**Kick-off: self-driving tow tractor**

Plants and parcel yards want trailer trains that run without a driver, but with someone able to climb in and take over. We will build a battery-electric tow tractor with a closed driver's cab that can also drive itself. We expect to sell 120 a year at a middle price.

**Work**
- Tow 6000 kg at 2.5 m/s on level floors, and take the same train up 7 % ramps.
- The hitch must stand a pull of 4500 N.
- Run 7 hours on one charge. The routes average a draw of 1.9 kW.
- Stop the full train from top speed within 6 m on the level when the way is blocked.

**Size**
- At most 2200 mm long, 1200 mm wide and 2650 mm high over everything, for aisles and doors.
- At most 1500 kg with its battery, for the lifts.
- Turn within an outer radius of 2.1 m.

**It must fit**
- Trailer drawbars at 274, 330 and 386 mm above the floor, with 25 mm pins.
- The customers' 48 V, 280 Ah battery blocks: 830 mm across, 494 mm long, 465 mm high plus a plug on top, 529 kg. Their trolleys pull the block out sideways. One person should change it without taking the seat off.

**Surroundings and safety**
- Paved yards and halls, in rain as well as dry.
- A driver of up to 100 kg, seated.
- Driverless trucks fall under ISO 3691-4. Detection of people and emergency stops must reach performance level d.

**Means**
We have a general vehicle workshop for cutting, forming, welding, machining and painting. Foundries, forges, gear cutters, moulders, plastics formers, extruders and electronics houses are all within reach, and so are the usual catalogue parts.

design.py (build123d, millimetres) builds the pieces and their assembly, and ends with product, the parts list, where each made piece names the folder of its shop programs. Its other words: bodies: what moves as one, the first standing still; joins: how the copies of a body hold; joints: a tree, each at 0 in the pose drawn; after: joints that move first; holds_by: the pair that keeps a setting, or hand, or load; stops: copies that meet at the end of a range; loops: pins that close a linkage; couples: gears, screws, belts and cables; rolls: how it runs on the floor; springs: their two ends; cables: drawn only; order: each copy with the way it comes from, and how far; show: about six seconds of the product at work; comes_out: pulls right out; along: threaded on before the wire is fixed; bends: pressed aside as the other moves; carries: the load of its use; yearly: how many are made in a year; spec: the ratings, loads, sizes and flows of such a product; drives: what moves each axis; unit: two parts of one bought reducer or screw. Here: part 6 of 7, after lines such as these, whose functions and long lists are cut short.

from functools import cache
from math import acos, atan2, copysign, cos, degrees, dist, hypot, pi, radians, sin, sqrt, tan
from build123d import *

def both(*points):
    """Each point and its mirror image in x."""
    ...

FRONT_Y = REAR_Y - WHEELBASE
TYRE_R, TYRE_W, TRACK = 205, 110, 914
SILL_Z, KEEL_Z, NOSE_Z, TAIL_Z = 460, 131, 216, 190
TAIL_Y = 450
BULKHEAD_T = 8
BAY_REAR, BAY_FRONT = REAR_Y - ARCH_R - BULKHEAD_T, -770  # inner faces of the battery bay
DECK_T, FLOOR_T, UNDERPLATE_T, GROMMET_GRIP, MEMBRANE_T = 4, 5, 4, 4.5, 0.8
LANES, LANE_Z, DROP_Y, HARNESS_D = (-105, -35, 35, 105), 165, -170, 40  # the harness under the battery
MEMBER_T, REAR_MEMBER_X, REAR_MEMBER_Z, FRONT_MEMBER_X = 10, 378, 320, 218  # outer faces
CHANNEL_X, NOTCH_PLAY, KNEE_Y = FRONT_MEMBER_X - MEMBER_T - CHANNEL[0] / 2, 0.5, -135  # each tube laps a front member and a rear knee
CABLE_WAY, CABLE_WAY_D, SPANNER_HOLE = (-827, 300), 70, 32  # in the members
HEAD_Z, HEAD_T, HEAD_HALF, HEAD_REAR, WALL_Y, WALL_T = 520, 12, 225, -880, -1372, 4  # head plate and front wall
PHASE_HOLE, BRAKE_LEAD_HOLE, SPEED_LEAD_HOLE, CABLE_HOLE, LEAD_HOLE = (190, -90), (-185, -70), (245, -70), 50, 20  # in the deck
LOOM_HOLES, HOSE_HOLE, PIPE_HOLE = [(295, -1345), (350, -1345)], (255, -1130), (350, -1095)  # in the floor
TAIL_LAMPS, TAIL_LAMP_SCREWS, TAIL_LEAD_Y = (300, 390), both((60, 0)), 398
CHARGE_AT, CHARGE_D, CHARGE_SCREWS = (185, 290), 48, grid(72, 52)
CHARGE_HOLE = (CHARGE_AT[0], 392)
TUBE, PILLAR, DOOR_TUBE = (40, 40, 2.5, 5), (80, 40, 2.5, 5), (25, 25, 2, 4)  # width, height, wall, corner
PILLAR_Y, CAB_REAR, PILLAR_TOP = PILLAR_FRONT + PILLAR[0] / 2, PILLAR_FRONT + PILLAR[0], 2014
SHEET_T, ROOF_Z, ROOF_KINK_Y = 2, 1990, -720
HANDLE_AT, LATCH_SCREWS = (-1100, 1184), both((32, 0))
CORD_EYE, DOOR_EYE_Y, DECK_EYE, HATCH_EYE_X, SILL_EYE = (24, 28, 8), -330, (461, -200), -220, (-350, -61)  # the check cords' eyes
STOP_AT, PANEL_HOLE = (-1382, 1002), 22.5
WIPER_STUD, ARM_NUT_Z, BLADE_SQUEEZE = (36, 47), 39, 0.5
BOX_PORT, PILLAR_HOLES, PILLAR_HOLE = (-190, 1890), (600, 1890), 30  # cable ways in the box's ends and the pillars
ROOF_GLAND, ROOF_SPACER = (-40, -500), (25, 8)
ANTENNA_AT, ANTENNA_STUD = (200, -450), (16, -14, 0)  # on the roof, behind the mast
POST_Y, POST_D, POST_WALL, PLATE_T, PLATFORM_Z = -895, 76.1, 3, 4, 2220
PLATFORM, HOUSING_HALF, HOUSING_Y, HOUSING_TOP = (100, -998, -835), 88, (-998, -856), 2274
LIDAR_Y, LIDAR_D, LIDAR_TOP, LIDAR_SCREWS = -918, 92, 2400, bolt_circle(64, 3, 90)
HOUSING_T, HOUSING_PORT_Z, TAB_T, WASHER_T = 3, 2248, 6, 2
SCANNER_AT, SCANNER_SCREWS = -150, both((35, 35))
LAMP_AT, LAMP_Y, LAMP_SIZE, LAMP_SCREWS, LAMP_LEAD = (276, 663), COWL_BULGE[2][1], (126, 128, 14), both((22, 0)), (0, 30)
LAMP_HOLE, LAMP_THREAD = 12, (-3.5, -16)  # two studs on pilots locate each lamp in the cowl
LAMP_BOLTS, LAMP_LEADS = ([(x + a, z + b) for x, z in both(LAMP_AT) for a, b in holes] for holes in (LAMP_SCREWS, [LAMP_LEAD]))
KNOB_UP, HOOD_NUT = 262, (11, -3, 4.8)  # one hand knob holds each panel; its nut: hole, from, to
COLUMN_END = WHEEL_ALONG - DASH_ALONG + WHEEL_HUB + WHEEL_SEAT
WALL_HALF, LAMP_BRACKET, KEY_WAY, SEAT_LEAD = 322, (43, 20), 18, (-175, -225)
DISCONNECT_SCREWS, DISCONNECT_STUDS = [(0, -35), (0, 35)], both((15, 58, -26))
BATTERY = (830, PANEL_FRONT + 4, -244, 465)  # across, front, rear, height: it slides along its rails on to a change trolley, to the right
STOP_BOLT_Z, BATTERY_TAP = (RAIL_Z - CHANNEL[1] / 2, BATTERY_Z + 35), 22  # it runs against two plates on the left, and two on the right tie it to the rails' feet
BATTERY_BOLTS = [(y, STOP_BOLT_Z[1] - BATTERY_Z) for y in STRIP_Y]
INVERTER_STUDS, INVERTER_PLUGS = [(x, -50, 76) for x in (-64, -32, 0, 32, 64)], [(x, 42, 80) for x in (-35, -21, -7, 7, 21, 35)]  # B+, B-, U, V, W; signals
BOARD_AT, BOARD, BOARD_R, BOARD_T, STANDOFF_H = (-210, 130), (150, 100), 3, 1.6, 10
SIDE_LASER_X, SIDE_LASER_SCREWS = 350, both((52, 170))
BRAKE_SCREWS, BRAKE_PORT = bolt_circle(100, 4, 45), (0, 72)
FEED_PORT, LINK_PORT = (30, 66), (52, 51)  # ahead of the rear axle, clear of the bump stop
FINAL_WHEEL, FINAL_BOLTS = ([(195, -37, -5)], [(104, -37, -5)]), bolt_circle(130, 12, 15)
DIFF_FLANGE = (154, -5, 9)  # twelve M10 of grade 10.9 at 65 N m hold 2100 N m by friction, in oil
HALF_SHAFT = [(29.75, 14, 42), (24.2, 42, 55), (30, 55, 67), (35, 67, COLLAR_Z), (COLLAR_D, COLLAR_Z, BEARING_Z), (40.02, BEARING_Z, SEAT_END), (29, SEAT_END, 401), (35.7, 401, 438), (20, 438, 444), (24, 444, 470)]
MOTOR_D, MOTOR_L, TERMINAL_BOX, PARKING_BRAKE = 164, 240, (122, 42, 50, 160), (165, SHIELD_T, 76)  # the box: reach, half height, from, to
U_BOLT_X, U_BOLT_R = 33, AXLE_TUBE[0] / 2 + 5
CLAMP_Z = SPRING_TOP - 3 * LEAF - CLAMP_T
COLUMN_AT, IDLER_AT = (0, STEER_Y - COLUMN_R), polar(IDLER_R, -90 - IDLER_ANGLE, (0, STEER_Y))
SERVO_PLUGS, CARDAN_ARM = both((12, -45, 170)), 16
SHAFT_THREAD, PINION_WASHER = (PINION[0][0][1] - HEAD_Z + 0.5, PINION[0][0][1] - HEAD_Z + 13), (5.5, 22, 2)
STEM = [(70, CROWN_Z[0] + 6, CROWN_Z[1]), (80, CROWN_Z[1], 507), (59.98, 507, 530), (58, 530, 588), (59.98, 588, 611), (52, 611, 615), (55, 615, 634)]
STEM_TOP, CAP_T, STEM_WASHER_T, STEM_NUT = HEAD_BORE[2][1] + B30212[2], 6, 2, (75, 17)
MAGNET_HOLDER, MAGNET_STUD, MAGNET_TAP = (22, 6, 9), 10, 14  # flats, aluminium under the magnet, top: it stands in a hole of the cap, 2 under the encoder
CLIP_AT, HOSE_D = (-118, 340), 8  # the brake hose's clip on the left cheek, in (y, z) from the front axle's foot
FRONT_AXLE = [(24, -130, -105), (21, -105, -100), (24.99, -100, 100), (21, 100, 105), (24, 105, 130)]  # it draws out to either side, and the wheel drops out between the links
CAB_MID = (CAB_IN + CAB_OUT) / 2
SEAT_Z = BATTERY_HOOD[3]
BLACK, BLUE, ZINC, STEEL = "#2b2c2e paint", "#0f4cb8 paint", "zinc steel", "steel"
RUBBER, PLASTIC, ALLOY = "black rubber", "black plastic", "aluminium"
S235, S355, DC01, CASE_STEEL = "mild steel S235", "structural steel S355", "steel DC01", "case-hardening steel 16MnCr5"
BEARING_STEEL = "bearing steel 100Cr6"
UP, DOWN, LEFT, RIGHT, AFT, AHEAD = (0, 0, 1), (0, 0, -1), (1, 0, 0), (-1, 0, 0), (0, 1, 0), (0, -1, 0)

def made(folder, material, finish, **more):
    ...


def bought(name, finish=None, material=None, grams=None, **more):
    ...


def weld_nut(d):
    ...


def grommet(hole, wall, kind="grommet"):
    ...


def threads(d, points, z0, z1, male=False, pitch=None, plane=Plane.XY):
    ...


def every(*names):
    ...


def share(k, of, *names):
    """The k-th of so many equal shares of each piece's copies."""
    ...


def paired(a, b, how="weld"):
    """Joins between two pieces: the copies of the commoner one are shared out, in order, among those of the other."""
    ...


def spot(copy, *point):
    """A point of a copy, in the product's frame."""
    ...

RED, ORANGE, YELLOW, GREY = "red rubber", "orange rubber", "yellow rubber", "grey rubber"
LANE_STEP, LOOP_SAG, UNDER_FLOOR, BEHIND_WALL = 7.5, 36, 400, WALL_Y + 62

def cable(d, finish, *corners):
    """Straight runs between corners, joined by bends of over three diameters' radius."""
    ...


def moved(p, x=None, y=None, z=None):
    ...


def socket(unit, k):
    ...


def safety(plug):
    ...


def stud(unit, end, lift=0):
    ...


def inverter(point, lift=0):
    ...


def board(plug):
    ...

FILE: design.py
def terminal_box(x, rise=0):
    """A gland in the front of the motor's terminal box."""
    _, y, z = spot("Motor-1", 0, 0, 0)
    return [x, y - TERMINAL_BOX[0], z + rise]


def arch(a, b, z):
    """Up from one terminal, over, and down to the other."""
    return [a, moved(a, z=z), moved(b, z=z), b]


def to_axle(hole, end):
    """From the deck to the sprung axle, in a hanging loop that takes its travel."""
    (x, y), (end_x, end_y, end_z) = hole, end
    return [(x, y, end_z - LOOP_SAG), (x, y + 72, end_z - LOOP_SAG), (end_x, end_y - 36, end_z), end]


def lane(k, slot, source, z, *onward):
    """From a terminal on the tray down through the deck and forward under the battery; slot is -1, 0 or 1 in the bundle."""
    x = LANES[k]
    run = [[v + slot * LANE_STEP for v in p] for p in ((x, DROP_Y, LANE_Z - 4), (x, onward[0][1], LANE_Z - 4), *onward)]
    return arch(source, run[0], z) + run[1:]


def to_cab(hand, slot, source, z):
    """From a terminal on the tray into a rear pillar, up it and out again; hand is 1 on the left."""
    y, (low, high) = PILLAR_Y + slot * 8.5, PILLAR_HOLES
    return [source, moved(source, z=z), (hand * 290, y + 70, z), (hand * 340, y, low), (hand * (CAB_MID + 6), y, low), (hand * (CAB_MID + 6), y, high), (hand * (410 - 14 * slot), y, high)]


def from_junction(k, *onward):
    return [socket("Junction box", k), moved(socket("Junction box", k), y=onward[0][1]), *onward]


def into_box(hand, slot, unit, k):
    y, z = BOX_PORT[0] + 10 * slot, BOX_PORT[1] - 9 * slot
    return [(hand * (380 - 10 * slot), y, z), (hand * 290, y, z), moved(socket(unit, k), y=y), socket(unit, k)]


def down_the_mast(x, y, *loop):
    """From the top of the post to the roof, in a loop to the gland and through it."""
    gx, gy = ROOF_GLAND[0] + x * 0.8, ROOF_GLAND[1] + (y - POST_Y) * 0.27
    return [(x, y, loop[0][2] - 6), *loop, (gx, gy, loop[-1][2]), (gx, gy, 1920 + x)]


def from_scanner(s):
    plug, x = lambda y: spot("Front scanner-1", 25 * s, y, -45), 5.5 * s
    return [plug(84), plug(96), (x, HOUSING_Y[0] - 16, HOUSING_PORT_Z), (x, POST_Y + 8, HOUSING_PORT_Z)]


def power_cables():
    plug = lambda x, y: spot("Battery plug-1", x, y, 0)
    near, far = (spot("Disconnect-1", *p) for p in DISCONNECT_STUDS)
    fuse, fused, minus = stud("Main fuse", -1, 6), stud("Main fuse", 1, 6), inverter(INVERTER_STUDS[1], 6)
    phases = [(inverter(p, 6), PHASE_HOLE[0] + 14 * (k - 1)) for k, p in enumerate(INVERTER_STUDS[2:])]
    x, y = CHARGE_HOLE[0], CHARGE_HOLE[1] + 8
    charge_pin = lambda dx: (x + dx, y, CHARGE_AT[1] + CHARGE_D / 2 - 1)
    return [
        cable(12, RED, plug(22, 70), plug(22, 112), moved(near, x=-200, y=plug(0, 112)[1]), moved(near, y=plug(0, 112)[1]), near),
        cable(12, RED, far, moved(far, y=-200), (300, -110, 680), (12, -110, 680), moved(fuse, x=12, y=-70), moved(fuse, y=-15), fuse),
        cable(12, RED, fused, moved(fused, x=20, y=38), moved(stud("Contactor", -1, 6), x=0, y=80), stud("Contactor", -1, 6)),
        cable(12, RED, stud("Contactor", 1, 7), inverter(INVERTER_STUDS[0], 6)),
        cable(12, RUBBER, plug(-22, 70), plug(-22, 210), (40, -130, 705), (50, -62, 690), moved(minus, x=60, y=-40), moved(minus, y=30), minus),
        *[cable(12, ORANGE, p, moved(p, y=30), moved(p, x, -30), moved(p, x, PHASE_HOLE[1]), *to_axle((x, PHASE_HOLE[1]), terminal_box(x, 10))) for p, x in phases],
        cable(12, RED, *arch(stud("Main fuse", 1), socket("Fuse box", 5), 572)),
        cable(6, RUBBER, *arch(inverter(INVERTER_STUDS[1]), socket("Fuse box", 2), 592)),
        cable(6, RED, *arch(socket("Fuse box", 3), socket("Steering drive", 1), 610)),
        cable(4, RED, *arch(socket("Fuse box", 0), inverter(INVERTER_PLUGS[5]), 662)),
        cable(12, RED, fused, stud("Charge fuse", -1, 6)),
        cable(10, RED, stud("Charge fuse", 1, 5), moved(stud("Charge fuse", 1, 5), x=318), (318, 355, 505), (x + 6, y, 505), charge_pin(6)),
        cable(10, RUBBER, charge_pin(-6), (x - 6, y, 570), (155, 260, 640), (130, 125, 630), (130, 100, 570), minus),
        cable(6, RUBBER, *arch(inverter(INVERTER_STUDS[1]), socket("Steering drive", 2), 578)),
        cable(7, RUBBER, *arch(socket("Fuse box", 1), socket("Sensor converter", 0), 598)),
        cable(7, RUBBER, *arch(socket("Fuse box", 4), socket("Lamp converter", 2), 545)),
    ]


def safety_cables():
    """All but those of the scanners, the front loom and the CAN bus."""
    _, y, z = spot("Parking brake-1", 0, 0, 0)
    coil = (spot("Parking brake-1", 0, 0, 50)[0], y - PARKING_BRAKE[0] / 2, z)
    x, y = SPEED_LEAD_HOLE
    speed = lambda source, s, z: arch(source, (x + 3 * s, y, 0), z)[:-1] + to_axle((x + 3 * s, y), terminal_box(x - 14 + 4 * s, 20))
    return [
        cable(5, RUBBER, *arch(socket("Sensor converter", 2), safety("supply"), 548)),
        cable(5, YELLOW, safety("contactor"), moved(safety("contactor"), z=548), (5, 140, 548), (5, 140, 500), spot("Contactor-1", -5, 28, 18)),
        cable(5, YELLOW, *arch(safety("steering drive"), socket("Steering drive", 0), 554)),
        cable(5, YELLOW, *arch(safety("inverter"), inverter(INVERTER_PLUGS[1]), 576)),
        cable(5, YELLOW, *arch(inverter(INVERTER_PLUGS[0]), safety("brake feed"), 566)),
        cable(5, YELLOW, *arch(safety("brake coil"), (*BRAKE_LEAD_HOLE, 0), 654)[:-1], *to_axle(BRAKE_LEAD_HOLE, coil)),
        cable(5, GREY, *speed(safety("speed"), -1, 598)),
        cable(5, GREY, *speed(inverter(INVERTER_PLUGS[4]), 1, 570)),
        cable(5, YELLOW, *arch(safety("charger"), (*CHARGE_HOLE, CHARGE_AT[1] + CHARGE_D / 2), 566)),
    ]


def tray_cables():
    return [
        cable(5, GREY, *arch(board("drives"), safety("CAN in"), 548)),
        cable(5, GREY, *arch(safety("CAN out"), inverter(INVERTER_PLUGS[2]), 598)),
        cable(5, GREY, *arch(inverter(INVERTER_PLUGS[3]), socket("Steering drive", 3), 570)),
        cable(5, GREY, board("battery"), moved(board("battery"), z=640), (-280, -100, 660), spot("Battery plug-1", 0, 170, -20), spot("Battery plug-1", 0, 130, 0), spot("Battery plug-1", 0, 70, 0)),
        cable(7, RUBBER, *arch(socket("Lamp converter", 0), board("supply"), 545)),
        cable(4, RUBBER, *arch(board("seat"), (*SEAT_LEAD, SEAT_Z), 536)),
        *[cable(6, RUBBER, board(plug), moved(board(plug), z=z), (x, 350, z), (s * TAIL_LAMPS[0], TAIL_LEAD_Y, z), (s * TAIL_LAMPS[0], TAIL_LEAD_Y, TAIL_LAMPS[1]), (s * TAIL_LAMPS[0], TAIL_Y, TAIL_LAMPS[1]))
          for plug, s, x, z in (("left lamp", 1, -60, 536), ("right lamp", -1, -260, 560))],
    ]


def front_cables():
    (loom_x, hole_y), (servo_x, _), (way_y, way_z) = *LOOM_HOLES, CABLE_WAY
    loom_y, servo_y = way_y - 15, way_y + 15
    forward = lambda x, y, z: [(LANES[1 if x == loom_x else 2], y, way_z), (x, y, way_z), (x, y, UNDER_FLOOR), (x, hole_y, UNDER_FLOOR), (x, hole_y, z)]
    stop = lambda k, y: spot(f"Stop button-{k}", y, 0, -42)
    behind = lambda switch, depth=40, x=0: [spot(f"{switch}-1", x, 0, -depth - 36), spot(f"{switch}-1", x, 0, -depth)]
    lamp = lambda s: (LAMP_LEADS[s > 0][0], LAMP_Y, LAMP_LEADS[s > 0][1])
    wall = lambda k, y: [moved(socket("Junction box", k), y=y), socket("Junction box", k)]
    servo = lambda k: [moved(spot("Servo-1", *SERVO_PLUGS[k]), y=BEHIND_WALL - 10), spot("Servo-1", *SERVO_PLUGS[k])]
    actuator = lambda *p: spot("Brake actuator-1", *p)
    laser = lambda s: [(s * x, BAY_FRONT - BULKHEAD_T - 60, z) for x, z in ((LANES[3], way_z - 22), (265, way_z - 22), (265, LANE_Z - 4), (SIDE_LASER_X - 40, LANE_Z - 4))]
    return [
        cable(9, ORANGE, *lane(2, 0, socket("Steering drive", 4), 616, *forward(servo_x, servo_y, 630)), *servo(1)),
        cable(6, GREY, *lane(2, 1, socket("Steering drive", 5), 606, *forward(servo_x, servo_y, 720)), moved(servo(0)[0], z=740), *servo(0)),
        cable(6, RUBBER, *lane(2, -1, socket("Lamp converter", 1), 630, *forward(servo_x, servo_y, 535)), actuator(-7.5, -65, 67.5)),
        cable(10, RUBBER, *lane(1, 0, board("loom"), 626, *forward(loom_x, loom_y, 560)), (loom_x - 60, WALL_Y + 80, 720), *wall(14, WALL_Y + 80)),
        cable(6, RUBBER, *lane(1, 1, socket("Sensor converter", 1), 602, *forward(loom_x, loom_y, 540)), (loom_x, BEHIND_WALL + 12, 640), (loom_x - 30, BEHIND_WALL - 4, 800), *wall(7, BEHIND_WALL + 4)),
        cable(6, YELLOW, *lane(1, -1, safety("front loom"), 586, *forward(loom_x, loom_y, 600)), (loom_x - 110, WALL_Y + 30, 760), (134, WALL_Y + 68, 800), *wall(13, WALL_Y + 68)),
        cable(5, YELLOW, *from_junction(6, (160, WALL_Y + 110, 860), *behind("Dash stop", 42, -4))),
        cable(5, YELLOW, *behind("Dash stop", 42, 4)[::-1], (385, -1300, 900), (385, -1300, STOP_AT[1]), moved(stop(2, 4), x=385), stop(2, 4)),
        cable(5, YELLOW, stop(1, -4), stop(2, -4)),
        *[cable(6, YELLOW, *lane(k, 0, safety(plug), z, *laser(s))) for k, s, plug, z in ((0, -1, "right laser", 562), (3, 1, "left laser", 639))],
        cable(6, RUBBER, *from_junction(12, moved(lamp(1), x=200, y=BEHIND_WALL, z=780), moved(lamp(1), y=BEHIND_WALL), lamp(1))),
        cable(6, RUBBER, *from_junction(8, moved(lamp(-1), y=BEHIND_WALL), lamp(-1))),
        cable(4, RUBBER, *from_junction(0, moved(socket("Horn", 0), y=BEHIND_WALL), socket("Horn", 0))),
        cable(4, YELLOW, *from_junction(4, (120, WALL_Y + 105, 840), *behind("Key switch"))),
        cable(4, YELLOW, *from_junction(5, (150, WALL_Y + 118, 800), *behind("Reset button"))),
        cable(5, GREY, *from_junction(1, (-150, BEHIND_WALL + 9, 900), spot("Display-1", 0, 0, -45), spot("Display-1", 0, 0, 0))),
        cable(4, GREY, spot("Column-1", -22.5, 0, -20), spot("Display-1", 7, 0, -20), spot("Display-1", 7, 0, 0)),
        cable(5, GREY, *from_junction(10, (50, BEHIND_WALL + 8, 705), moved(spot("Encoder-1", 0, 0, 0), z=705), spot("Encoder-1", 0, 0, 26))),
        cable(4, GREY, *from_junction(11, (74, BEHIND_WALL, HEAD_Z + 110), (74, COLUMN_AT[1], HEAD_Z + 40), spot("Torque sensor-1", 36, 0, 40))),
        cable(4, GREY, *from_junction(9, (34, BEHIND_WALL - 5, 790), (-60, BEHIND_WALL - 12, 720), moved(spot("Throttle-1", 0, 0, 25), y=BEHIND_WALL + 8), spot("Throttle-1", 0, -55, 25))),
        cable(4, GREY, *from_junction(2, (44, BEHIND_WALL + 20, 830), (40, BEHIND_WALL - 20, 760), (-60, BEHIND_WALL - 20, 690), moved(spot("Brake pedal-1", 10, 0, 32), y=BEHIND_WALL + 16), spot("Brake pedal-1", 10, -55, 32))),
        cable(4, GREY, *from_junction(3, (325, BEHIND_WALL + 30, 770), moved(actuator(-25, 0, 80), y=BEHIND_WALL + 2), actuator(-25, -65, 80))),
    ]


def cab_cables():
    wiper, top = lambda x: spot("Wiper motor-1", x, -14, -40), PILLAR_HOLES[1]
    lidar = spot("Lidar-1", 0, 5, 0)
    return [
        cable(7, RUBBER, *to_cab(1, 0, socket("Sensor converter", 3), 642), *into_box(1, 0, "Computer", 2)),
        cable(5, GREY, *to_cab(1, 1, board("computer"), 578), *into_box(1, 1, "Computer", 1)),
        cable(5, RUBBER, *to_cab(1, -1, board("wiper"), 648), (424, ROOF_KINK_Y, top), wiper(200), wiper(130)),
        cable(6, RUBBER, *from_scanner(-1), *down_the_mast(-5.5, POST_Y + 8, (-60, -790, ROOF_Z - 2), (-170, -700, 2000), (-170, -600, 2062)), (-410, -400, top), *to_cab(-1, 0, safety("front scanner"), 590)[::-1]),
        cable(5, RUBBER, *from_scanner(1), *down_the_mast(5.5, POST_Y + 8, (-10, -780, ROOF_Z + 4), (-20, -640, 2075)), (-390, -300, 1915), *into_box(-1, -1, "Ethernet switch", 1)),
        cable(7, RUBBER, lidar, *down_the_mast(0, lidar[1], (0, -850, ROOF_Z - 22), (-40, -760, ROOF_Z + 14), (-50, -640, 2050)), (-300, -520, 1900), (-370, -340, 1900), *into_box(-1, 1, "Ethernet switch", 0)),
        cable(5, RUBBER, spot("Antenna-1", 0, 0, ANTENNA_STUD[1]), (*ANTENNA_AT, 1925), (390, -300, 1915), *into_box(1, -1, "Radio", 1)),
        *[cable(5, GREY, a, moved(a, y=y), moved(b, y=y), b) for a, b, y in ((socket("Ethernet switch", 2), socket("Computer", 0), -164), (socket("Ethernet switch", 3), socket("Radio", 0), -128),
                                                                              (socket("Ethernet switch", 4), socket("Computer", 3), -156))],
    ]


def brake_pipes():
    port = lambda k, back, at=BRAKE_PORT: spot(f"Drum brake-{k}", at[0] * (-1 if k == 2 else 1), at[1], -back)
    actuator = lambda *p: spot("Brake actuator-1", *p)
    pedal, low = spot("Brake pedal-1", -8, -55, 16), LANE_Z - 4 + LANE_STEP
    union, link = (LANES[3] + LANE_STEP, BAY_REAR + 24, low), [[port(k, 0, LINK_PORT), port(k, 40, LINK_PORT), moved(port(k, 40, LINK_PORT), y=KNEE_Y + 25)] for k in (1, 2)]
    way_y, way_z = CABLE_WAY[0], CABLE_WAY[1] + 23
    clip = lambda along: spot("Hose clip-1", along, -16, HOSE_D / 2 + 2)
    # the front hose hangs free between the floor and the fork's clip, outside the sweep of the fork: 550 long, where the locks need 350
    hose = cable(HOSE_D, RUBBER, actuator(-42, -50, 85), moved(actuator(-42, -50, 85), x=HOSE_HOLE[0]), (*HOSE_HOLE, SILL_Z + 85), (*HOSE_HOLE, 325), (335, -1160, 325), (335, -1215, 325))
    hose["through"] += [["fork", moved(clip(-120), x=200), RIGHT], ["fork", clip(-20), AFT], ["fork", clip(20), AFT], ["front link", moved(port(3, 90), y=FRONT_Y - 35, z=290), AFT], ["front link", port(3, 55), RIGHT], ["front link", port(3, 0), RIGHT]]
    return [
        cable(5, "copper", pedal, moved(pedal, y=WALL_Y + 30), moved(pedal, y=WALL_Y + 30, z=HEAD_Z + 18), (235, WALL_Y + 30, HEAD_Z + 18), moved(actuator(0, -35, 58), x=235), actuator(-42, -35, 58)),
        cable(5, "copper", actuator(0, 68, 48), (*PIPE_HOLE, SILL_Z + 48), (*PIPE_HOLE, 432), (322, -1000, 432), (322, way_y, 432), (322, way_y, way_z), (160, way_y, way_z),
              (union[0], way_y + 32, way_z), (union[0], way_y + 32, low), union),
        cable(8, RUBBER, union, (union[0] + 14, -165, low + 12), (140, -90, 240), port(2, 150, FEED_PORT), port(2, 0, FEED_PORT)),
        cable(5, "copper", *link[0], *link[1][::-1]),
        hose,
    ]


def check_cords():
    """Wire rope from each door to the chassis, slack while the door is shut."""
    eye = lambda k, up, out: spot(f"Cord eye-{k}", 0, CORD_EYE[1] - up, CORD_EYE[2] * out)
    cords = [{"d": 4, "finish": "stainless steel", "through": [["chassis", eye(k + 3, 0, 0.5), UP], [leaf, moved(eye(k, 0, 0.5), y=(DOOR_EYE_Y + DECK_EYE[1]) / 2, z=630), AHEAD], [leaf, eye(k, 0, 0.5), DOWN]]}
             for k, leaf in ((1, "right door"), (2, "left door"))]
    sill, hatch, y = eye(6, 5, 1), eye(3, 5, 1), CAB_REAR - TUBE[0] - 9
    loop = cable(4, "stainless steel", sill, moved(sill, y=y), moved(sill, y=y, z=725), moved(hatch, y=y, z=725), moved(hatch, y=y), hatch)
    for point in loop["through"][-3:]:
        point[0] = "hatch"
    return cords + [loop]


SWITCH_THREAD = threads(22, [(0, 0)], 0, -14, male=True, pitch=1.5)

product = {
    "name": "Autonomous tow tractor, 6000 kg",
    "yearly": 120,
    "pieces": {
        "Nose skirt": made("nose_skirt", S235, BLACK),
        "Battery panel": made("battery_panel", S235, BLACK),
        "Panel hook": made("panel_hook", S235, BLACK),
        "Panel cover": made("panel_cover", DC01, BLACK),
        "Panel knob": bought("star knob DIN 6336, 40 with stud M8x12", PLASTIC, "PA6-GF30", 30, threads=threads(8, [(0, 0)], 0, -12, male=True)),
        "Hood nut": bought("knurled press-in nut M8 with flange, for plastics", "brass", "brass C360", threads=threads(8, [(0, 0)], *HOOD_NUT[1:])),
        "Left rear plate": made("left_rear_plate", S235, BLACK),
        "Right rear plate": made("right_rear_plate", S235, BLACK),
        "Wheel arch": made("wheel_arch", S235, BLACK),
        "Front bulkhead": made("front_bulkhead", S355, BLACK),
        "Rear bulkhead": made("rear_bulkhead", S355, BLACK),
        "Underplate": made("underplate", S235, BLACK),
        "Floor channel": made("floor_channel", S355, BLACK),
        "Battery rail": made("battery_rail", S235, BLACK),
        "Rail foot": made("rail_foot", S235, BLACK),
        "Slide strip": made("slide_strip", "PA6", "white plastic"),
        "Strip screw": bought("ISO10642 M5x12"),
        "Rear member": made("rear_member", S355, BLACK),
        "Rear knee": made("rear_knee", S355, BLACK),
        "Cross member": made("cross_member", S355, BLACK),
        "Recess wall": made("recess_wall", S235, BLACK),
        "Deck": made("deck", S235, BLACK),
        "Front member": made("front_member", S355, BLACK),
        "Tie plate": made("tie_plate", S235, BLACK),
        "Head plate": made("head_plate", S355, BLACK),
        "Stop lug": made("stop_lug", S355, BLACK),
        "Idler pin": made("idler_pin", S355, STEEL),
        "Floor": made("floor", S235, BLACK),
        "Deck nut": weld_nut(8),
        "Floor nut": weld_nut(8),
        "Pedal nut": weld_nut(6),
        "Cab nut": weld_nut(10),
        "Lead grommet": grommet(LEAD_HOLE, GROMMET_GRIP, "membrane grommet"),
        "Harness grommet": grommet(HARNESS_D, GROMMET_GRIP, "membrane grommet"),
        "Bulkhead grommet": grommet(HARNESS_D, BULKHEAD_T),
        "Member grommet": grommet(CABLE_WAY_D, MEMBER_T),
        "Phase grommet": grommet(CABLE_HOLE, DECK_T, "membrane grommet"),
        "Hitch plate": made("hitch_plate", S355, BLACK),
        "Hitch jaw": made("hitch_jaw", S355, BLACK),
        "Hitch bolt": bought("ISO4017 M16x55"),
        "Hitch nut": bought("ISO7040 M16"),
        "Hitch pin": made("hitch_pin", "alloy steel 42CrMo4", ZINC),
        "Hitch clip": bought("R-clip, wire 4, for a pin of 25", ZINC, "spring steel", flexible=True),
        "Charge socket": bought("touch-proof charging socket 48 V 160 A with flap, pilot and CAN pins", PLASTIC, "PA6-GF30 V0", 300),
        "Charge screw": bought("ISO7380 M5x12"),
        "Tail lamp": bought("LED tail, stop and turn lamp 12 V 3 W", "#b01818 plastic", "PC", 150),
        "Tail lamp screw": bought("ISO7380 M5x12"),
        "Hoop": made("hoop", S235, BLACK),
        "Pillar": made("pillar", S235, BLACK),
        "Pillar cap": made("pillar_cap", DC01, BLACK),
        "Cross tube": made("cross_tube", S235, BLACK),
        "Front lug": made("front_lug", S235, BLACK),
        "Rear lug": made("rear_lug", S235, BLACK),
        "Cab shim": bought("shim washers 11x28, 1 to 7 as measured", ZINC, DC01),
        "Cab washer": bought("heavy washer DIN 7349 M10", "blackened steel", DC01),
        "Cab bolt": bought("ISO4762 M10x35", "blackened steel"),
        "Gutter": made("gutter", DC01, BLACK),
        "Roof": made("roof", DC01, BLACK),
        "Surround": made("surround", DC01, BLACK),
        "Side panel": made("side_panel", DC01, BLACK),
        "Cowl filler": made("cowl_filler", DC01, BLACK),
        "Soffit": made("soffit", DC01, BLACK),
        "Brow seal": bought("self-adhesive sponge rubber strip 15 x 25", RUBBER, "foam"),
        "Rear wall": made("rear_wall", DC01, BLACK),
        "Lashing tab": made("lashing_tab", S235, BLACK),
        "Grab handle": made("grab_handle", S235, BLACK),
        "Eye boss": made("eye_boss", S235, BLACK),
        "Lifting eye": bought("lifting eye DIN 580 M10", ZINC, "steel C45", threads=threads(10, [(0, 0)], 0, -17, male=True)),
        "Windscreen gasket": bought("windscreen, laminated glass in its gasket", RUBBER, "rubber EPDM"),
        "Windscreen": bought("windscreen, laminated glass in its gasket", "clear", "glass"),
        "Door skin": made("door_skin", DC01, BLUE),
        "Door bow": made("door_bow", S235, BLUE),
        "Door stile": made("door_stile", S235, BLUE),
        "Door rail": made("door_rail", S235, BLUE),
        "Door pull": made("door_pull", S235, BLACK),
        "Right door seal": bought("edge seal profile, joined to a ring", RUBBER, "rubber EPDM", 900),
        "Left door seal": bought("edge seal profile, joined to a ring", RUBBER, "rubber EPDM", 900),
        "Right door gasket": bought("door window, toughened glass in its gasket", RUBBER, "rubber EPDM"),
        "Left door gasket": bought("door window, toughened glass in its gasket", RUBBER, "rubber EPDM"),
        "Door glass": bought("door window, toughened glass in its gasket", "clear", "glass"),
        "Right slider frame": bought("sliding cab window", BLACK, "aluminium 6063-T6", 1300),
        "Left slider frame": bought("sliding cab window", BLACK, "aluminium 6063-T6", 1300),
        "Slider channel": bought("sliding cab window", RUBBER, "rubber EPDM", 350),
        "Front pane": bought("sliding cab window", "clear", "glass"),
        "Rear pane": bought("sliding cab window", "clear", "glass"),
        "Hatch skin": made("hatch_skin", DC01, BLUE),
        "Hatch stile": made("hatch_stile", S235, BLUE),
        "Hatch rail": made("hatch_rail", S235, BLUE),
        "Hatch seal": bought("edge seal profile, joined to a ring", RUBBER, "rubber EPDM", 800),
        "Hatch gasket": bought("rear window, toughened glass in its gasket", RUBBER, "rubber EPDM"),
        "Hatch glass": bought("rear window, toughened glass in its gasket", "clear", "glass"),
        "Hinge leaf": made("hinge_leaf", S235, BLUE),
        "Hinge pad": made("hinge_pad", S235, BLUE),
        "Hinge foot": made("hinge_foot", S235, BLACK),
        "Door knuckle": made("door_knuckle", S235, BLUE),
        "Pillar knuckle": made("pillar_knuckle", S235, BLACK),
        "Hinge pin": bought("headed pin 10x95 with groove for a retaining washer", "stainless steel", "stainless steel 303"),
        "Pin clip": bought("DIN6799 8", "blackened steel"),
        "Cord eye": made("cord_eye", S235, BLACK),
        "Handle": bought("locking push-button door handle", PLASTIC, "PA6-GF30", 260, threads=threads(6, LATCH_SCREWS, 0, 16)),
        "Latch": bought("spring slam latch with release knob", "blackened steel", "zinc", 420),
        "Latch bolt": bought("spring slam latch with release knob", ZINC, "steel C45"),
        "Latch screw": bought("ISO4762 M6x60"),
        "Striker": made("striker", S235, BLACK),
        "Stop button": bought("emergency stop 22 mm, two NC contacts 24 V 2 A", "#3f74c4 plastic", "PA6", 60, threads=SWITCH_THREAD),
        "Switch nut": bought("panel nut M22x1.5", PLASTIC, "PA6", threads=threads(22, [(0, 0)], 0, 5, pitch=1.5)),
        "Wiper motor": bought("wiper gear motor 12 V 30 W", "blackened steel", "zinc", 1100, threads=threads(16, [(0, 0)], 0, 14, male=True, pitch=1)),

        "Wiper spindle": bought("wiper gear motor 12 V 30 W", ZINC, "steel C45", threads=threads(6, [(0, 0)], *WIPER_STUD, male=True)),
        "Arm nut": bought("ISO7040 M6", "blackened steel"),
        "Wiper nut": bought("panel nut M16x1", ZINC, "steel C45", threads=threads(16, [(0, 0)], 0, 7, pitch=1)),
        "Mirror washer": bought("bonded sealing washer M8, 22 across", ZINC, DC01),
        "Mirror screw": bought("ISO4017 M8x16"),
        "Mirror nut": bought("ISO7040 M8"),
        "Wiper arm": bought("wiper arm with 450 mm blade", "blackened steel", "steel DC01", 220),
        "Wiper blade": bought("wiper arm with 450 mm blade", RUBBER, "rubber NR", 110),
        "Computer box": made("computer_box", DC01, BLACK),
        "Box end": made("box_end", DC01, BLACK),
        "Box lid": made("box_lid", DC01, BLACK),
        "Lid screw": bought("ISO7380 M5x10"),
        "Box filter": bought("inlet filter with mat 120 x 140", PLASTIC, "ABS", 120),
        "Filter screw": bought("ISO7380 M5x25"),
        "Box nut": weld_nut(5),
        "Box grommet": grommet(CABLE_HOLE, SHEET_T),
        "Pillar grommet": grommet(PILLAR_HOLE, HOUSING_T),
        "Computer": bought("fanless navigation computer with inertial unit, 24 V 45 W", ALLOY, "aluminium 6063-T6", 2600),
        "Ethernet switch": bought("Ethernet switch, 4 ports with power, 24 V 5 W", "dark grey paint", "aluminium 6063-T6", 450),
        "Radio": bought("Wi-Fi client 24 V 6 W with antenna socket", "light grey paint", "aluminium 6063-T6", 400),
        "Box unit screw": bought("ISO7380 M5x12"),
        "Mast rail": made("mast_rail", "aluminium 6063-T6", BLACK),
        "Mast cross rail": made("mast_cross_rail", "aluminium 6063-T6", BLACK),
        "Rack rail": made("rack_rail", "aluminium 6063-T6", BLACK),
        "Rack cross rail": made("rack_cross_rail", "aluminium 6063-T6", BLACK),
        "Rail washer": bought("large washer ISO 7093 M8", "blackened steel", DC01),
        "Rail screw": bought("ISO4762 M8x45"),
        "Mast spacer": made("mast_spacer", "aluminium 6061-T6", BLACK),
        "Rack spacer": made("rack_spacer", "aluminium 6061-T6", BLACK),
        "Mast bolt": bought("ISO4762 M8x70"),
        "Rack bolt": bought("ISO4762 M8x120"),
        "Roof washer": bought("bonded sealing washer M8, 22 across", ZINC, DC01),
        "Roof nut": bought("ISO7040 M8"),
        "Mast foot": made("mast_foot", S235, BLACK),
        "Foot bolt": bought("ISO4762 M6x12"),
        "Foot nut": bought("slot nut M6 for an 8 mm slot", ZINC, "steel C45", threads=threads(6, [(0, 0)], -0.3, -8.4)),
        "Mast post": made("mast_post", S235, BLACK),
        "Platform": made("platform", S235, BLACK),
        "Mast housing": made("mast_housing", DC01, BLACK),
        "Housing back": made("housing_back", DC01, BLACK),
        "Housing tab": made("housing_tab", S235, BLACK),
        "Lead clamp": bought("two-lead cable clamp", PLASTIC, "PA6", 30),
        "Lead clamp screw": bought("ISO4762 M6x45"),
        "Lead clamp nut": bought("ISO7040 M6"),
        "Sensor hood": made("sensor_hood", DC01, BLACK),
        "Hood screw": bought("ISO7380 M5x10"),
        "Lidar": bought("3D navigation lidar 24 V 12 W", "#17181a plastic", "aluminium 6061-T6", 900, threads=threads(5, LIDAR_SCREWS, 0, 10)),
        "Lidar screw": bought("ISO7380 M5x10"),
        "Front scanner": bought("safety laser scanner 24 V 8 W", "#34363a plastic", "aluminium 6061-T6", 800, threads=threads(5, SCANNER_SCREWS, 0, -10)),
        "Scanner screw": bought("ISO7380 M5x10"),
        "Gland": bought("cable gland M25x1.5 with three-hole insert", PLASTIC, "PA6", threads=threads(25, [(0, 0)], 0, -10, male=True, pitch=1.5)),
        "Gland nut": bought("gland nut M25x1.5", PLASTIC, "PA6", threads=threads(25, [(0, 0)], 0, 6, pitch=1.5)),
        "Antenna": bought("roof antenna 2.4 and 5 GHz, IP67, with coaxial lead", PLASTIC, "ASA", 180, threads=threads(ANTENNA_STUD[0], [(0, 0)], *ANTENNA_STUD[1:], male=True, pitch=1)),
        "Antenna nut": bought("panel nut M16x1", ZINC, "steel C45", threads=threads(16, [(0, 0)], 0, 7, pitch=1)),
        "Cowl": made("cowl", "ASA", "#0f4cb8 plastic"),
        "Headlamp": bought("LED headlamp with indicator 12 V 12 W", PLASTIC, "PA6-GF30", 260, threads=threads(6, LAMP_SCREWS, *LAMP_THREAD, male=True)),
        "Lamp lens": bought("LED headlamp with indicator 12 V 12 W", "#e9ecee plastic", "PC"),
        "Indicator": bought("LED headlamp with indicator 12 V 12 W", "#17307e plastic", "PC"),
        "Lamp nut": bought("ISO7040 M6"),
        "Lamp bracket": made("lamp_bracket", DC01, BLACK),
        "Front wall": made("front_wall", S235, BLACK),
        "Wall rib": made("wall_rib", S235, BLACK),
        "Wall nut": weld_nut(5),
        "Dash": made("dash", S235, BLACK),
        "Guard": made("guard", DC01, BLACK),
        "Guard screw": bought("ISO7380 M6x12"),
        "Battery hood": made("battery_hood", "ASA", "#0f4cb8 plastic"),
        "Rear hood": made("rear_hood", "ASA", "#0f4cb8 plastic"),
        "Hood seal": bought("self-adhesive sponge rubber strip 10 x 5.5", RUBBER, "foam"),
        "Rim seal": bought("self-adhesive sponge rubber strip 6 x 2.2", RUBBER, "foam"),
        "Hood bow": made("hood_bow", S235, BLACK),
        "Rear hood washer": bought("large washer ISO 7093 M6", ZINC, DC01),
        "Rear hood screw": bought("ISO7380 M6x12"),
        "Seat strap": made("seat_strap", S235, BLACK),
        "Strap bolt": bought("ISO4017 M8x25"),
        "Disconnect bracket": made("disconnect_bracket", S235, BLACK),
        "Disconnect": bought("emergency battery disconnect switch 48 V 400 A", "#b01818 plastic", "PBT-GF30 V0", 700, threads=threads(5, DISCONNECT_SCREWS, 0, -10)),
        "Disconnect screw": bought("ISO7380 M5x12"),
        "Seat": bought("lift truck seat with folding back and seat switch", "#2e2e2c plastic", "PVC", 6500),
        "Seat back": bought("lift truck seat with folding back and seat switch", "#2e2e2c plastic", "PVC", 3500),
        "Seat bolt": bought("ISO4017 M8x20"),
        "Hand wheel": bought("steering wheel 310 with steel hub and spinner knob", PLASTIC, "PA6-GF30", 1100),
        "Hand wheel screw": bought("ISO4762 M8x20", "blackened steel"),
        "Display": bought("7 inch touch screen 24 V 6 W", PLASTIC, "ABS", 600),
        "Display screw": bought("ISO7380 M5x10"),
        "Key switch": bought("key switch 22 mm, off, manual, automatic, two channels", PLASTIC, "PA6", 70, threads=SWITCH_THREAD),
        "Reset button": bought("lit push button 22 mm, 24 V 2 A", "#3f74c4 plastic", "PA6", 40, threads=SWITCH_THREAD),
        "Dash stop": bought("emergency stop 22 mm, two NC contacts 24 V 2 A", "#b01818 plastic", "PA6", 60, threads=SWITCH_THREAD),
        "Junction box": bought("passive junction box, 15 sockets, 24 V 8 A", PLASTIC, "PBT-GF30 V0", 360),
        "Horn": bought("voice and horn speaker 12 V 15 W", PLASTIC, "ABS", 400),
        "Wall screw": bought("ISO7380 M5x12"),
        "Throttle": bought("Hall throttle treadle 5 V", PLASTIC, "PA6-GF30", 700),
        "Brake pedal": bought("brake treadle with master cylinder and switch", PLASTIC, "aluminium A380", 1500),
        "Brake actuator": bought("electro-hydraulic brake actuator 12 V 120 W with reservoir and pressure limit", ALLOY, "aluminium A380", 2800),
        "Floor screw": bought("ISO4762 M6x16"),
        "Battery": bought("LiFePO4 traction battery 48 V 280 Ah in a ballasted steel tray, with BMS protection and thermistors", "dark grey paint", S235, 529000,
                          threads=[t for s in (-1, 1) for t in threads(12, BATTERY_BOLTS, s * BATTERY[0] / 2, s * (BATTERY[0] / 2 - BATTERY_TAP), plane=Plane.YZ)]),
        "Battery plug": bought("battery plug 48 V 350 A, keyed, with signal pins", PLASTIC, "PA6-GF30 V0", 650),
        "Battery stop": made("battery_stop", S235, BLACK),
        "Battery bolt": bought("ISO4017 M12x25"),
        "Tray": made("tray", "aluminium 5052-H32", ALLOY),
        "Tray bolt": bought("ISO4017 M8x25"),
        "Inverter": bought("AC traction inverter 48 V 350 A with safe torque off and brake output", PLASTIC, "aluminium A380", 2800),
        "Inverter screw": bought("ISO4762 M6x20"),
        "Steering drive": bought("servo drive 48 V 30 A with safe torque off", ALLOY, "aluminium 6063-T6", 600),
        "Sensor converter": bought("isolated converter 48 V to 24 V 240 W", ALLOY, "aluminium 6063-T6", 700),
        "Lamp converter": bought("isolated converter 48 V to 12 V 300 W", ALLOY, "aluminium 6063-T6", 700),
        "Safety relay": bought("configurable safety relay PL d 24 V with speed, angle and stop-ramp monitor (SS1), two stages of contacts 60 V 6 A", "yellow plastic", "PA6 V0", 550),
        "Fuse box": bought("fuse box 58 V with fuses of 40, 10, 10 and 5 A", PLASTIC, "PBT-GF30 V0", 200),
        "Contactor": bought("main contactor 48 V 250 A, 400 A for a minute, with mirror contact, coil 24 V", PLASTIC, "PBT-GF30 V0", 600),
        "Main fuse": bought("ANL fuse 250 A in its holder", "#b01818 plastic", "PBT-GF30 V0", 180),
        "Charge fuse": bought("ANL fuse 125 A in its holder", "#b01818 plastic", "PBT-GF30 V0", 180),
        "Tray screw": bought("ISO7380 M5x10"),
        "Standoff": bought("hexagon standoff M4x10, male and female", "brass", "brass C360", threads=threads(4, [(0, 0)], 0, -6, male=True) + threads(4, [(0, 0)], STANDOFF_H, STANDOFF_H - 7)),
        "Vehicle board": made("vehicle_board", "FR4", "green"),
        "Board screw": bought("ISO4762 M4x6"),
        "Side laser": bought("safety laser scanner 24 V 6 W", "#34363a plastic", "aluminium 6061-T6", 800),
        "Laser screw": bought("ISO4762 M6x12"),
        "Tyre": bought("wheel with solid tyre 4.00-8 on split rim 3.00D-8", RUBBER, "rubber NR", 10500),
        "Rim": bought("wheel with solid tyre 4.00-8 on split rim 3.00D-8", "#161618 paint", S235, 4000),
        "Wheel bolt": bought("ISO4017 M12x30"),
        "Drum": made("drum", "cast iron", "blackened steel"),
        "Drum brake": bought("hydraulic drum brake 164 x 34 with shoes, cylinder and springs", ZINC, S235, 1600),
        "Brake screw": bought("ISO4017 M8x16"),
        "Gear case": made("gear_case", "ductile iron", BLACK),
        "Case bolt": bought("ISO4762 M8x50"),
        "Case nut": bought("ISO7040 M8"),
        "Dowel": bought("spring pin ISO 8752 8x30", "blackened steel", "spring steel"),
        "Breather": bought("filler and breather plug M16 with sealing ring", "brass", "brass C360", threads=threads(16, [(0, 0)], 0, -12, male=True)),
        "Oil plug": bought("oil plug M16 with sealing ring", ZINC, "steel C45", threads=threads(16, [(0, 0)], 0, -12, male=True)),
        "Input shaft": made("input_shaft", CASE_STEEL, STEEL),
        "Input inner ring": bought("deep groove ball bearing 6204", STEEL, BEARING_STEEL),
        "Input outer ring": bought("deep groove ball bearing 6204", STEEL, BEARING_STEEL),
        "Input seal": bought("lip seal 20x35x6", RUBBER, "rubber NBR"),
        "Layshaft": made("layshaft", CASE_STEEL, STEEL),
        "Lay wheel": made("lay_wheel", CASE_STEEL, STEEL),
        "Lay inner ring": bought("deep groove ball bearing 6305", STEEL, BEARING_STEEL),
        "Lay outer ring": bought("deep groove ball bearing 6305", STEEL, BEARING_STEEL),
        "Final wheel": made("final_wheel", CASE_STEEL, STEEL),
        "Final bolt": bought("ISO4017 M10x45 10.9"),
        "Differential": bought("bevel differential gearbox 1000 N m", "blackened steel", "ductile iron", threads=threads(10, FINAL_BOLTS, *DIFF_FLANGE[1:])),
        "Side gear": bought("bevel differential gearbox 1000 N m", STEEL, CASE_STEEL),
        "Carrier shim": bought("shim ring 70x80, 0.1 to 1 as measured", STEEL, DC01),
        "Carrier cone": bought("taper roller bearing 30208", STEEL, BEARING_STEEL),
        "Carrier cup": bought("taper roller bearing 30208", STEEL, BEARING_STEEL),
        "Drive flange": made("drive_flange", "aluminium 6061-T6", ALLOY),
        "Drive flange screw": bought("ISO4762 M8x20"),
        "Motor": bought("AC induction motor 48 V 4.5 kW with encoder and thermistor", ALLOY, "aluminium 6063-T6", 21000),
        "Rotor": bought("AC induction motor 48 V 4.5 kW with encoder and thermistor", STEEL, "steel C45", 9000),
        "Parking brake": bought("spring-applied electromagnetic brake 48 V 50 W, 32 N m, with release screws", ZINC, "steel C45", 8500),
        "Brake disc": bought("spring-applied electromagnetic brake 48 V 50 W, 32 N m, with release screws", STEEL, "steel C45", 900),
        "Motor screw": bought("ISO4762 M8x30"),
        "Axle flange": made("axle_flange", S355, BLACK),
        "Flange screw": bought("ISO4762 M10x25"),
        "Axle tube": made("axle_tube", S355, BLACK),
        "Axle end": made("axle_end", S355, BLACK),
        "Axle seal": bought("lip seal 35x47x7", RUBBER, "rubber NBR"),
        "Half shaft": made("half_shaft", "alloy steel 42CrMo4", STEEL, threads=threads(24, [(0, 0)], *HALF_SHAFT[-1][1:], male=True, pitch=2)),
        "Wheel inner ring": bought("sealed ball bearing 6208-2RS", STEEL, BEARING_STEEL),
        "Wheel outer ring": bought("sealed ball bearing 6208-2RS", STEEL, BEARING_STEEL),
        "Rear hub": made("rear_hub", "steel C45", "blackened steel"),
        "Hub nut": bought("locking flange nut M24x2", ZINC, "steel C45", threads=threads(24, [(0, 0)], 4, 24, pitch=2)),
        "Spring seat": made("spring_seat", S355, BLACK),
        "Leaf spring": bought("leaf spring, three leaves 50 x 8, with centre bolt and rubber-bushed eyes", "blackened steel", "spring steel"),
        "Spring clamp": made("spring_clamp", S355, BLACK),
        "U-bolt": bought("U-bolt M10 for 60.3 tube", ZINC, "bolt steel 23MnB4", threads=threads(10, both((U_BOLT_R, 0)), TYRE_R - CLAMP_Z - 14, TYRE_R - CLAMP_Z + 16, male=True, plane=Plane.XZ)),
        "Clamp nut": bought("ISO7040 M10"),
        "Front hanger": made("front_hanger", S355, BLACK),
        "Rear hanger": made("rear_hanger", S355, BLACK),
        "Shackle bush": bought("rubber bush 12x30x52 in steel sleeves", RUBBER, "rubber NR", 130),
        "Shackle": made("shackle", S355, BLACK),
        "Eye bolt": bought("ISO4017 M12x90"),
        "Eye nut": bought("ISO7040 M12"),
        "Bump plate": made("bump_plate", S235, BLACK),
        "Bump stop": bought("rubber buffer 40 x 24 with M8 stud", RUBBER, "rubber NR", threads=threads(8, [(0, 0)], 0, 1 - MEMBER_T, male=True)),
        "Crown": made("crown", S355, BLACK),
        "Cheek": made("cheek", S355, BLACK),
        "Fork tie": made("fork_tie", S355, BLACK),
        "Stem": made("stem", S355, STEEL, threads=threads(STEM[-1][0], [(0, 0)], *STEM[-1][1:], male=True, pitch=2)),
        "Splash disc": made("splash_disc", DC01, ZINC),
        "Gear seat": made("gear_seat", S235, "blackened steel"),
        "Steering gear": made("steering_gear", "steel C45", STEEL),
        "Gear screw": bought("ISO4762 M10x55"),
        "Stop screw": bought("ISO4762 M12x16"),
        "Gear pan": made("gear_pan", DC01, BLACK),
        "Pan screw": bought("ISO7380 M6x12"),
        "Grease nipple": bought("grease nipple DIN 71412 A M6", ZINC, "steel C45", threads=threads(6, [(0, 0)], 0, -5.5, male=True)),
        "Idler": made("idler", CASE_STEEL, STEEL),
        "Idler bush": bought("oil-filled bronze bush ISO 2795 20x26x20", "bronze", "sintered bronze"),
        "Idler washer": bought("shaft end washer 6.4x28x3", ZINC, DC01),
        "Idler screw": bought("ISO7380 M6x12"),
        "Head tube": made("head_tube", S355, "blackened steel"),
        "Head bolt": bought("ISO4762 M10x25"),
        "Stem cone": bought("taper roller bearing 30212", STEEL, BEARING_STEEL),
        "Stem cup": bought("taper roller bearing 30212", STEEL, BEARING_STEEL),
        "Stem seal": bought("lip seal 80x110x10", RUBBER, "rubber NBR"),
        "Stem washer": bought("support washer 55x72x2", STEEL, "spring steel"),
        "Stem nut": bought("slotted lock nut GUK M55x2 with nylon insert", ZINC, "steel C45", threads=threads(STEM[-1][0], [(0, 0)], 0, STEM_NUT[1], pitch=2)),
        "Stem magnet": bought("diametral encoder magnet 20x3 in an aluminium holder with stud M8", ALLOY, "aluminium 6061-T6", 16, threads=threads(8, [(0, 0)], 0, -MAGNET_STUD, male=True)),
        "Head cap": made("head_cap", "aluminium 5052-H32", ALLOY),
        "Cap screw": bought("ISO7380 M5x12"),
        "Encoder": bought("contactless absolute angle encoder, two channels, CAN, 24 V", PLASTIC, "PA6-GF30", 90),
        "Encoder screw": bought("ISO7380 M5x10"),
        "Link": made("link", S355, BLACK),
        "Link tube": made("link_tube", S355, BLACK),
        "Coil seat": made("coil_seat", S355, BLACK),
        "Coil spigot": made("coil_spigot", S235, BLACK),
        "Coil spring": made("coil_spring", "spring steel", "red paint"),
        "Pivot bush": bought("flanged bronze bush 25x30x16.5", "bronze", "sintered bronze"),
        "Pivot pin": made("pivot_pin", "alloy steel 42CrMo4", STEEL),
        "Pivot screw": bought("ISO4762 M6x16"),
        "Link buffer": bought("polyurethane buffer bush 32 x 14 on a steel sleeve 12", "yellow rubber", "TPU"),
        "Buffer screw": bought("ISO4762 M12x25"),
        "Hose clip": bought("rubber-lined P-clip DIN 3016, 8", ZINC, DC01),
        "Clip screw": bought("ISO7380 M6x12"),
        "Front axle": made("front_axle", "alloy steel 42CrMo4", STEEL, threads=[t for _, z0, z1 in FRONT_AXLE[::4] for t in threads(24, [(0, 0)], z0, z1, male=True, pitch=2)]),
        "Axle nut": bought("locking flange nut M24x2", ZINC, "steel C45", threads=threads(24, [(0, 0)], 4, 24, pitch=2)),
        "Brake carrier": made("brake_carrier", S355, "blackened steel"),
        "Carrier screw": bought("ISO4762 M10x25"),
        "Hub spacer": made("hub_spacer", "steel C45", STEEL),
        "Axle sleeve": made("axle_sleeve", "steel C45", STEEL),
        "Front inner ring": bought("sealed ball bearing 6305-2RS", STEEL, BEARING_STEEL),
        "Front outer ring": bought("sealed ball bearing 6305-2RS", STEEL, BEARING_STEEL),
        "Front hub": made("front_hub", "steel C45", "blackened steel"),
        "Servo": bought("servo motor 48 V 400 W with encoder and planetary reducer 25:1", "dark grey paint", "aluminium 6061-T6", 3400),
        "Servo shaft": bought("servo motor 48 V 400 W with encoder and planetary reducer 25:1", STEEL, "steel C45", threads=threads(5, [(0, 0)], *SHAFT_THREAD)),
        "Torque sensor": bought("steering torque sensor with shaft and bearings, 5 V", ALLOY, "aluminium A380", 900),
        "Lower shaft": bought("steering torque sensor with shaft and bearings, 5 V", STEEL, "steel C45", threads=threads(5, [(0, 0)], *SHAFT_THREAD)),
        "Unit screw": bought("ISO4762 M6x20"),
        "Steering pinion": made("steering_pinion", CASE_STEEL, STEEL),
        "Pinion washer": bought("shaft end washer 5.5x22x2", ZINC, DC01),
        "Pinion screw": bought("ISO4762 M5x12"),
        "Yoke": bought("cardan joint 20 with clamp yokes", "blackened steel", "steel C45"),
        "Cardan cross": bought("cardan joint 20 with clamp yokes", STEEL, "steel C45"),
        "Column": bought("steering column with one self-aligning top bearing and stalk for direction, lamps, horn and wiper", PLASTIC, "PA6-GF30", 1200),
        "Column shaft": bought("steering column with one self-aligning top bearing and stalk for direction, lamps, horn and wiper", STEEL, "steel C45", threads=threads(8, [(0, 0)], COLUMN_END - 16, COLUMN_END)),
        "Column screw": bought("ISO4762 M6x12"),
    },
    "bodies": {
        "chassis": ["Nose skirt-1"],
        "hitch pin": [*every("Hitch pin")],
        "hitch clip": [*every("Hitch clip")],
        "right door": [*every("Right door seal", "Right door gasket", "Right slider frame"),
            *share(1, 2, "Door skin", "Door bow", "Door stile", "Door rail", "Door pull", "Door glass", "Slider channel", "Front pane"),
            *share(1, 3, "Hinge leaf", "Hinge pad", "Door knuckle", "Hinge pin", "Pin clip", "Handle", "Latch", "Latch screw"),
            *share(1, 6, "Cord eye")],
        "left door": [*every("Left door seal", "Left door gasket", "Left slider frame"),
            *share(2, 2, "Door skin", "Door bow", "Door stile", "Door rail", "Door pull", "Door glass", "Slider channel", "Front pane"),
            *share(2, 3, "Hinge leaf", "Hinge pad", "Door knuckle", "Hinge pin", "Pin clip", "Handle", "Latch", "Latch screw"),
            *share(2, 6, "Cord eye")],
        "right pane": [*share(1, 2, "Rear pane")],
        "left pane": [*share(2, 2, "Rear pane")],
        "hatch": [*every("Hatch skin", "Hatch stile", "Hatch rail", "Hatch seal", "Hatch gasket", "Hatch glass"),
            *share(3, 3, "Hinge leaf", "Hinge pad", "Door knuckle", "Hinge pin", "Pin clip", "Handle", "Latch", "Latch screw"),
            *share(3, 6, "Cord eye")],
        "right latch": [*share(1, 3, "Latch bolt")],
        "left latch": [*share(2, 3, "Latch bolt")],
        "hatch latch": [*share(3, 3, "Latch bolt")],
        "wiper": [*every("Wiper spindle", "Arm nut", "Wiper arm", "Wiper blade")],
        "seat back": [*every("Seat back")],
        "hand wheel": [*every("Hand wheel", "Hand wheel screw", "Column shaft"),
            *share(2, 2, "Yoke")],
        "right wheel": [*share(1, 3, "Tyre", "Rim", "Wheel bolt", "Drum"),
            *share(1, 2, "Side gear", "Half shaft", "Wheel inner ring", "Rear hub", "Hub nut")],
        "left wheel": [*share(2, 3, "Tyre", "Rim", "Wheel bolt", "Drum"),
            *share(2, 2, "Side gear", "Half shaft", "Wheel inner ring", "Rear hub", "Hub nut")],
        "front wheel": [*every("Front outer ring", "Front hub"),
            *share(3, 3, "Tyre", "Rim", "Wheel bolt", "Drum")],
        "front link": [*every("Link", "Link tube", "Coil seat", "Pivot bush", "Link buffer", "Buffer screw", "Front axle", "Axle nut", "Brake carrier", "Carrier screw", "Hub spacer", "Axle sleeve", "Front inner ring"),
            *share(3, 3, "Drum brake", "Brake screw"),
            *share(1, 2, "Coil spigot")],
        "rotor": [*every("Input shaft", "Input inner ring", "Rotor", "Brake disc")],
        "layshaft": [*every("Layshaft", "Lay wheel", "Lay inner ring")],
        "differential": [*every("Final wheel", "Final bolt", "Differential", "Carrier cone")],
        "fork": [*every("Crown", "Cheek", "Fork tie", "Stem", "Splash disc", "Gear seat", "Steering gear", "Gear screw", "Stop screw", "Stem cone", "Stem washer", "Stem nut", "Stem magnet",
            "Coil spring", "Pivot pin", "Pivot screw", "Hose clip", "Clip screw"),
            *share(2, 2, "Coil spigot")],
        "servo pinion": [*every("Servo shaft"),
            *share(1, 2, "Steering pinion", "Pinion washer", "Pinion screw")],
        "idler": [*every("Idler", "Idler bush")],
        "lower column": [*every("Lower shaft"),
            *share(2, 2, "Steering pinion", "Pinion washer", "Pinion screw"),
            *share(1, 2, "Yoke")],
        "cardan cross": [*every("Cardan cross")],
    },
    "joins": [
        # frame: MAG fillet and butt welds
        *paired("Front bulkhead", "Nose skirt"), *paired("Front bulkhead", "Front member"),
        *paired("Underplate", "Front bulkhead"), *paired("Underplate", "Rear bulkhead"), *paired("Underplate", "Floor channel"),
        *paired("Rear bulkhead", "Rear member"), *paired("Cross member", "Rear member"), *paired("Cross member", "Recess wall"),
        *paired("Cross member", "Left rear plate"), *paired("Cross member", "Right rear plate"), *paired("Rear bulkhead", "Wheel arch"),
        *paired("Right rear plate", "Wheel arch-1"), *paired("Left rear plate", "Wheel arch-2"),
        *paired("Deck", "Rear member"), *paired("Deck", "Left rear plate"), *paired("Deck", "Right rear plate"),
        *paired("Front bulkhead", "Floor channel"), *paired("Rear bulkhead", "Floor channel"), *paired("Tie plate", "Head plate"),
        *paired("Front member", "Floor channel"), *paired("Rear knee", "Floor channel"), *paired("Rear bulkhead", "Rear knee"), *paired("Deck", "Rear knee"), *paired("Deck", "Rear bulkhead"), *paired("Floor", "Front member"),
        *[[nut, plate, "weld"] for nut, plate in zip(every("Cab nut"), 2 * ["Nose skirt-1"] + ["Right rear plate-1", "Left rear plate-1"])], *paired("Floor", "Pedal nut"),
        *paired("Tie plate", "Front member"), *paired("Head plate", "Front member"), *paired("Head plate", "Stop lug"), *paired("Head plate", "Idler pin"),
        *paired("Floor", "Nose skirt"), *paired("Floor", "Front bulkhead"),
        *[[rail, base, "weld"] for k, rail in enumerate(every("Battery rail")) for base in every("Floor channel") + every("Rail foot")[k::2]],
        *paired("Underplate", "Rail foot"), *paired("Deck", "Deck nut"), *paired("Floor", "Floor nut"),
        *paired("Battery panel", "Panel hook"), *paired("Battery panel", "Panel cover"), *paired("Hitch plate", "Hitch jaw"),
        *[[copy, wall, "snap"] for name, walls in (("Lead grommet", 4 * ["Deck-1"] + 2 * ["Floor-1"] + 2 * ["Front wall-1"]), ("Harness grommet", 5 * ["Deck-1"] + 2 * ["Floor-1"]), ("Phase grommet", ["Deck-1"]),
                                                      ("Bulkhead grommet", 4 * ["Front bulkhead-1"] + 4 * ["Rear bulkhead-1"]), ("Member grommet", every("Front member")), ("Box grommet", every("Box end")),
                                                      ("Pillar grommet", 2 * ["Pillar-1"] + 2 * ["Pillar-2"] + ["Mast housing-1"])) for copy, wall in zip(every(name), walls)],

        # cab, doors and mast: MAG, stitched on sheet
        *paired("Hoop", "Pillar"), *paired("Pillar", "Pillar cap"), *paired("Hoop", "Front lug"), *paired("Pillar", "Rear lug"),
        *[[f"Cross tube-{k}", f"{post}-{s}", "weld"] for k, post in enumerate(("Pillar", "Hoop", "Hoop", "Pillar"), 1) for s in (1, 2)],
        *paired("Hoop", "Gutter"), *paired("Roof", "Hoop"), *paired("Roof", "Surround"), *paired("Surround", "Side panel"), *paired("Hoop", "Side panel"),
        *paired("Side panel", "Cowl filler"), *paired("Soffit", "Surround"), *paired("Soffit", "Side panel"), *paired("Soffit", "Cowl filler"), *paired("Rear wall", "Lashing tab"),
        *paired("Roof", "Cross tube")[:3], *paired("Rear wall", "Cross tube-4"), *paired("Rear wall", "Pillar"), *paired("Hoop", "Grab handle"), *paired("Hoop", "Eye boss"),
        *paired("Computer box", "Cross tube-1"), *paired("Computer box", "Cross tube-2"), *paired("Computer box", "Box end"), *paired("Computer box", "Box nut"),
        *[[f"Pillar knuckle-{k}", post, "weld"] for k, post in enumerate(("Pillar-1", "Pillar-1", "Pillar-2", "Pillar-2", "Hinge foot-1", "Hinge foot-2"), 1)],
        *paired("Pillar-1", "Hinge foot"), *[[f"Striker-{k}", post, "weld"] for k, post in enumerate(("Hoop-1", "Hoop-2", "Pillar-2"), 1)],
        *paired("Door skin", "Door bow"), *paired("Door skin", "Door stile"), *paired("Door skin", "Door rail"), *paired("Door skin", "Door pull"),
        *paired("Hatch skin", "Hatch stile"), *paired("Hatch skin", "Hatch rail"),
        *[[f"Hinge pad-{k + 1}", ("Door skin-1", "Door skin-2", "Hatch skin-1")[k // 2], "weld"] for k in range(6)],
        *paired("Hinge pad", "Hinge leaf"), *paired("Hinge leaf", "Door knuckle"), *paired("Hinge pin", "Pin clip", "snap"),
        *[[eye, base, "weld"] for eye, base in zip(every("Cord eye"), ("Door rail-1", "Door rail-2", "Hatch rail-1", "Deck-1", "Deck-1", "Cross tube-4"))],
        *paired("Mast post", "Mast foot"), *paired("Mast post", "Platform"), *paired("Platform", "Mast housing"), *paired("Platform", "Housing back"), *paired("Mast housing", "Housing tab"),
        # glazing and seals are bedded in polyurethane
        *paired("Windscreen gasket", "Surround", "glue"), *paired("Hatch gasket", "Hatch skin", "glue"), *paired("Hatch seal", "Hatch skin", "glue"),
        *[[f"{hand} {piece}-1", f"Door skin-{k}", "glue"] for k, hand in enumerate(("Right", "Left"), 1) for piece in ("door seal", "door gasket", "slider frame")],

        # front wall and hood bows belong to the frame's weldment
        *paired("Front wall", "Head plate"), *paired("Front wall", "Floor"), *paired("Front wall", "Wall rib"), *paired("Floor", "Wall rib"), *paired("Dash", "Wall rib"), *paired("Front wall", "Wall nut"),
        *paired("Front wall", "Dash"), *paired("Front wall", "Lamp bracket"), *paired("Deck", "Hood bow"), *paired("Seat strap-2", "Disconnect bracket"),
        *paired("Headlamp", "Lamp lens", "glue"), *paired("Headlamp", "Indicator", "glue"), *paired("Hood seal", "Rear wall", "glue"), *paired("Rim seal", "Deck", "glue"),
        *paired("Brow seal", "Soffit", "glue"), *paired("Battery hood", "Hood nut", "press"),
        *paired("Battery plug", "Battery", "press"),  # its spring contacts hold it, and it pulls out by hand

        # running gear; the joints of the gear case and its flanges get liquid gasket
        *paired("Rear bulkhead", "Front hanger"), *paired("Cross member", "Rear hanger"), *paired("Rear member", "Bump plate"), *paired("Rear hanger", "Shackle bush", "press"),
        *paired("Axle tube", "Axle flange"), *paired("Axle tube", "Axle end"), *paired("Axle tube", "Spring seat"),
        *paired("Crown", "Cheek"), *paired("Fork tie", "Cheek"), *paired("Fork tie", "Crown"), *paired("Crown", "Stem"), *paired("Link", "Link tube"), *paired("Link", "Coil seat"),
        *[[f"Coil spigot-{k}", seat, "weld"] for k, seat in enumerate(("Coil seat-1", "Coil seat-2", "Crown-1", "Crown-1"), 1)],
        *paired("Gear case-1", "Dowel", "press"), *paired("Gear case-2", "Dowel", "press"),
        *paired("Input shaft", "Input inner ring", "press"), *paired("Gear case", "Input seal", "press"),
        *paired("Layshaft", "Lay wheel", "press"), *paired("Layshaft", "Lay inner ring", "press"),
        *paired("Differential", "Carrier cone", "press"), *paired("Gear case", "Carrier cup", "press"), *paired("Axle flange", "Axle seal", "press"),
        *paired("Half shaft", "Wheel inner ring", "press"),
        *paired("Head tube", "Stem cup", "press"), *paired("Head tube", "Stem seal", "press"),
        *paired("Link", "Pivot bush", "press"), *paired("Idler", "Idler bush", "press"), *paired("Front hub", "Front outer ring", "press"),
        ["Lower shaft-1", "Yoke-1", "clamp"], ["Column shaft-1", "Yoke-2", "clamp"],
    ],
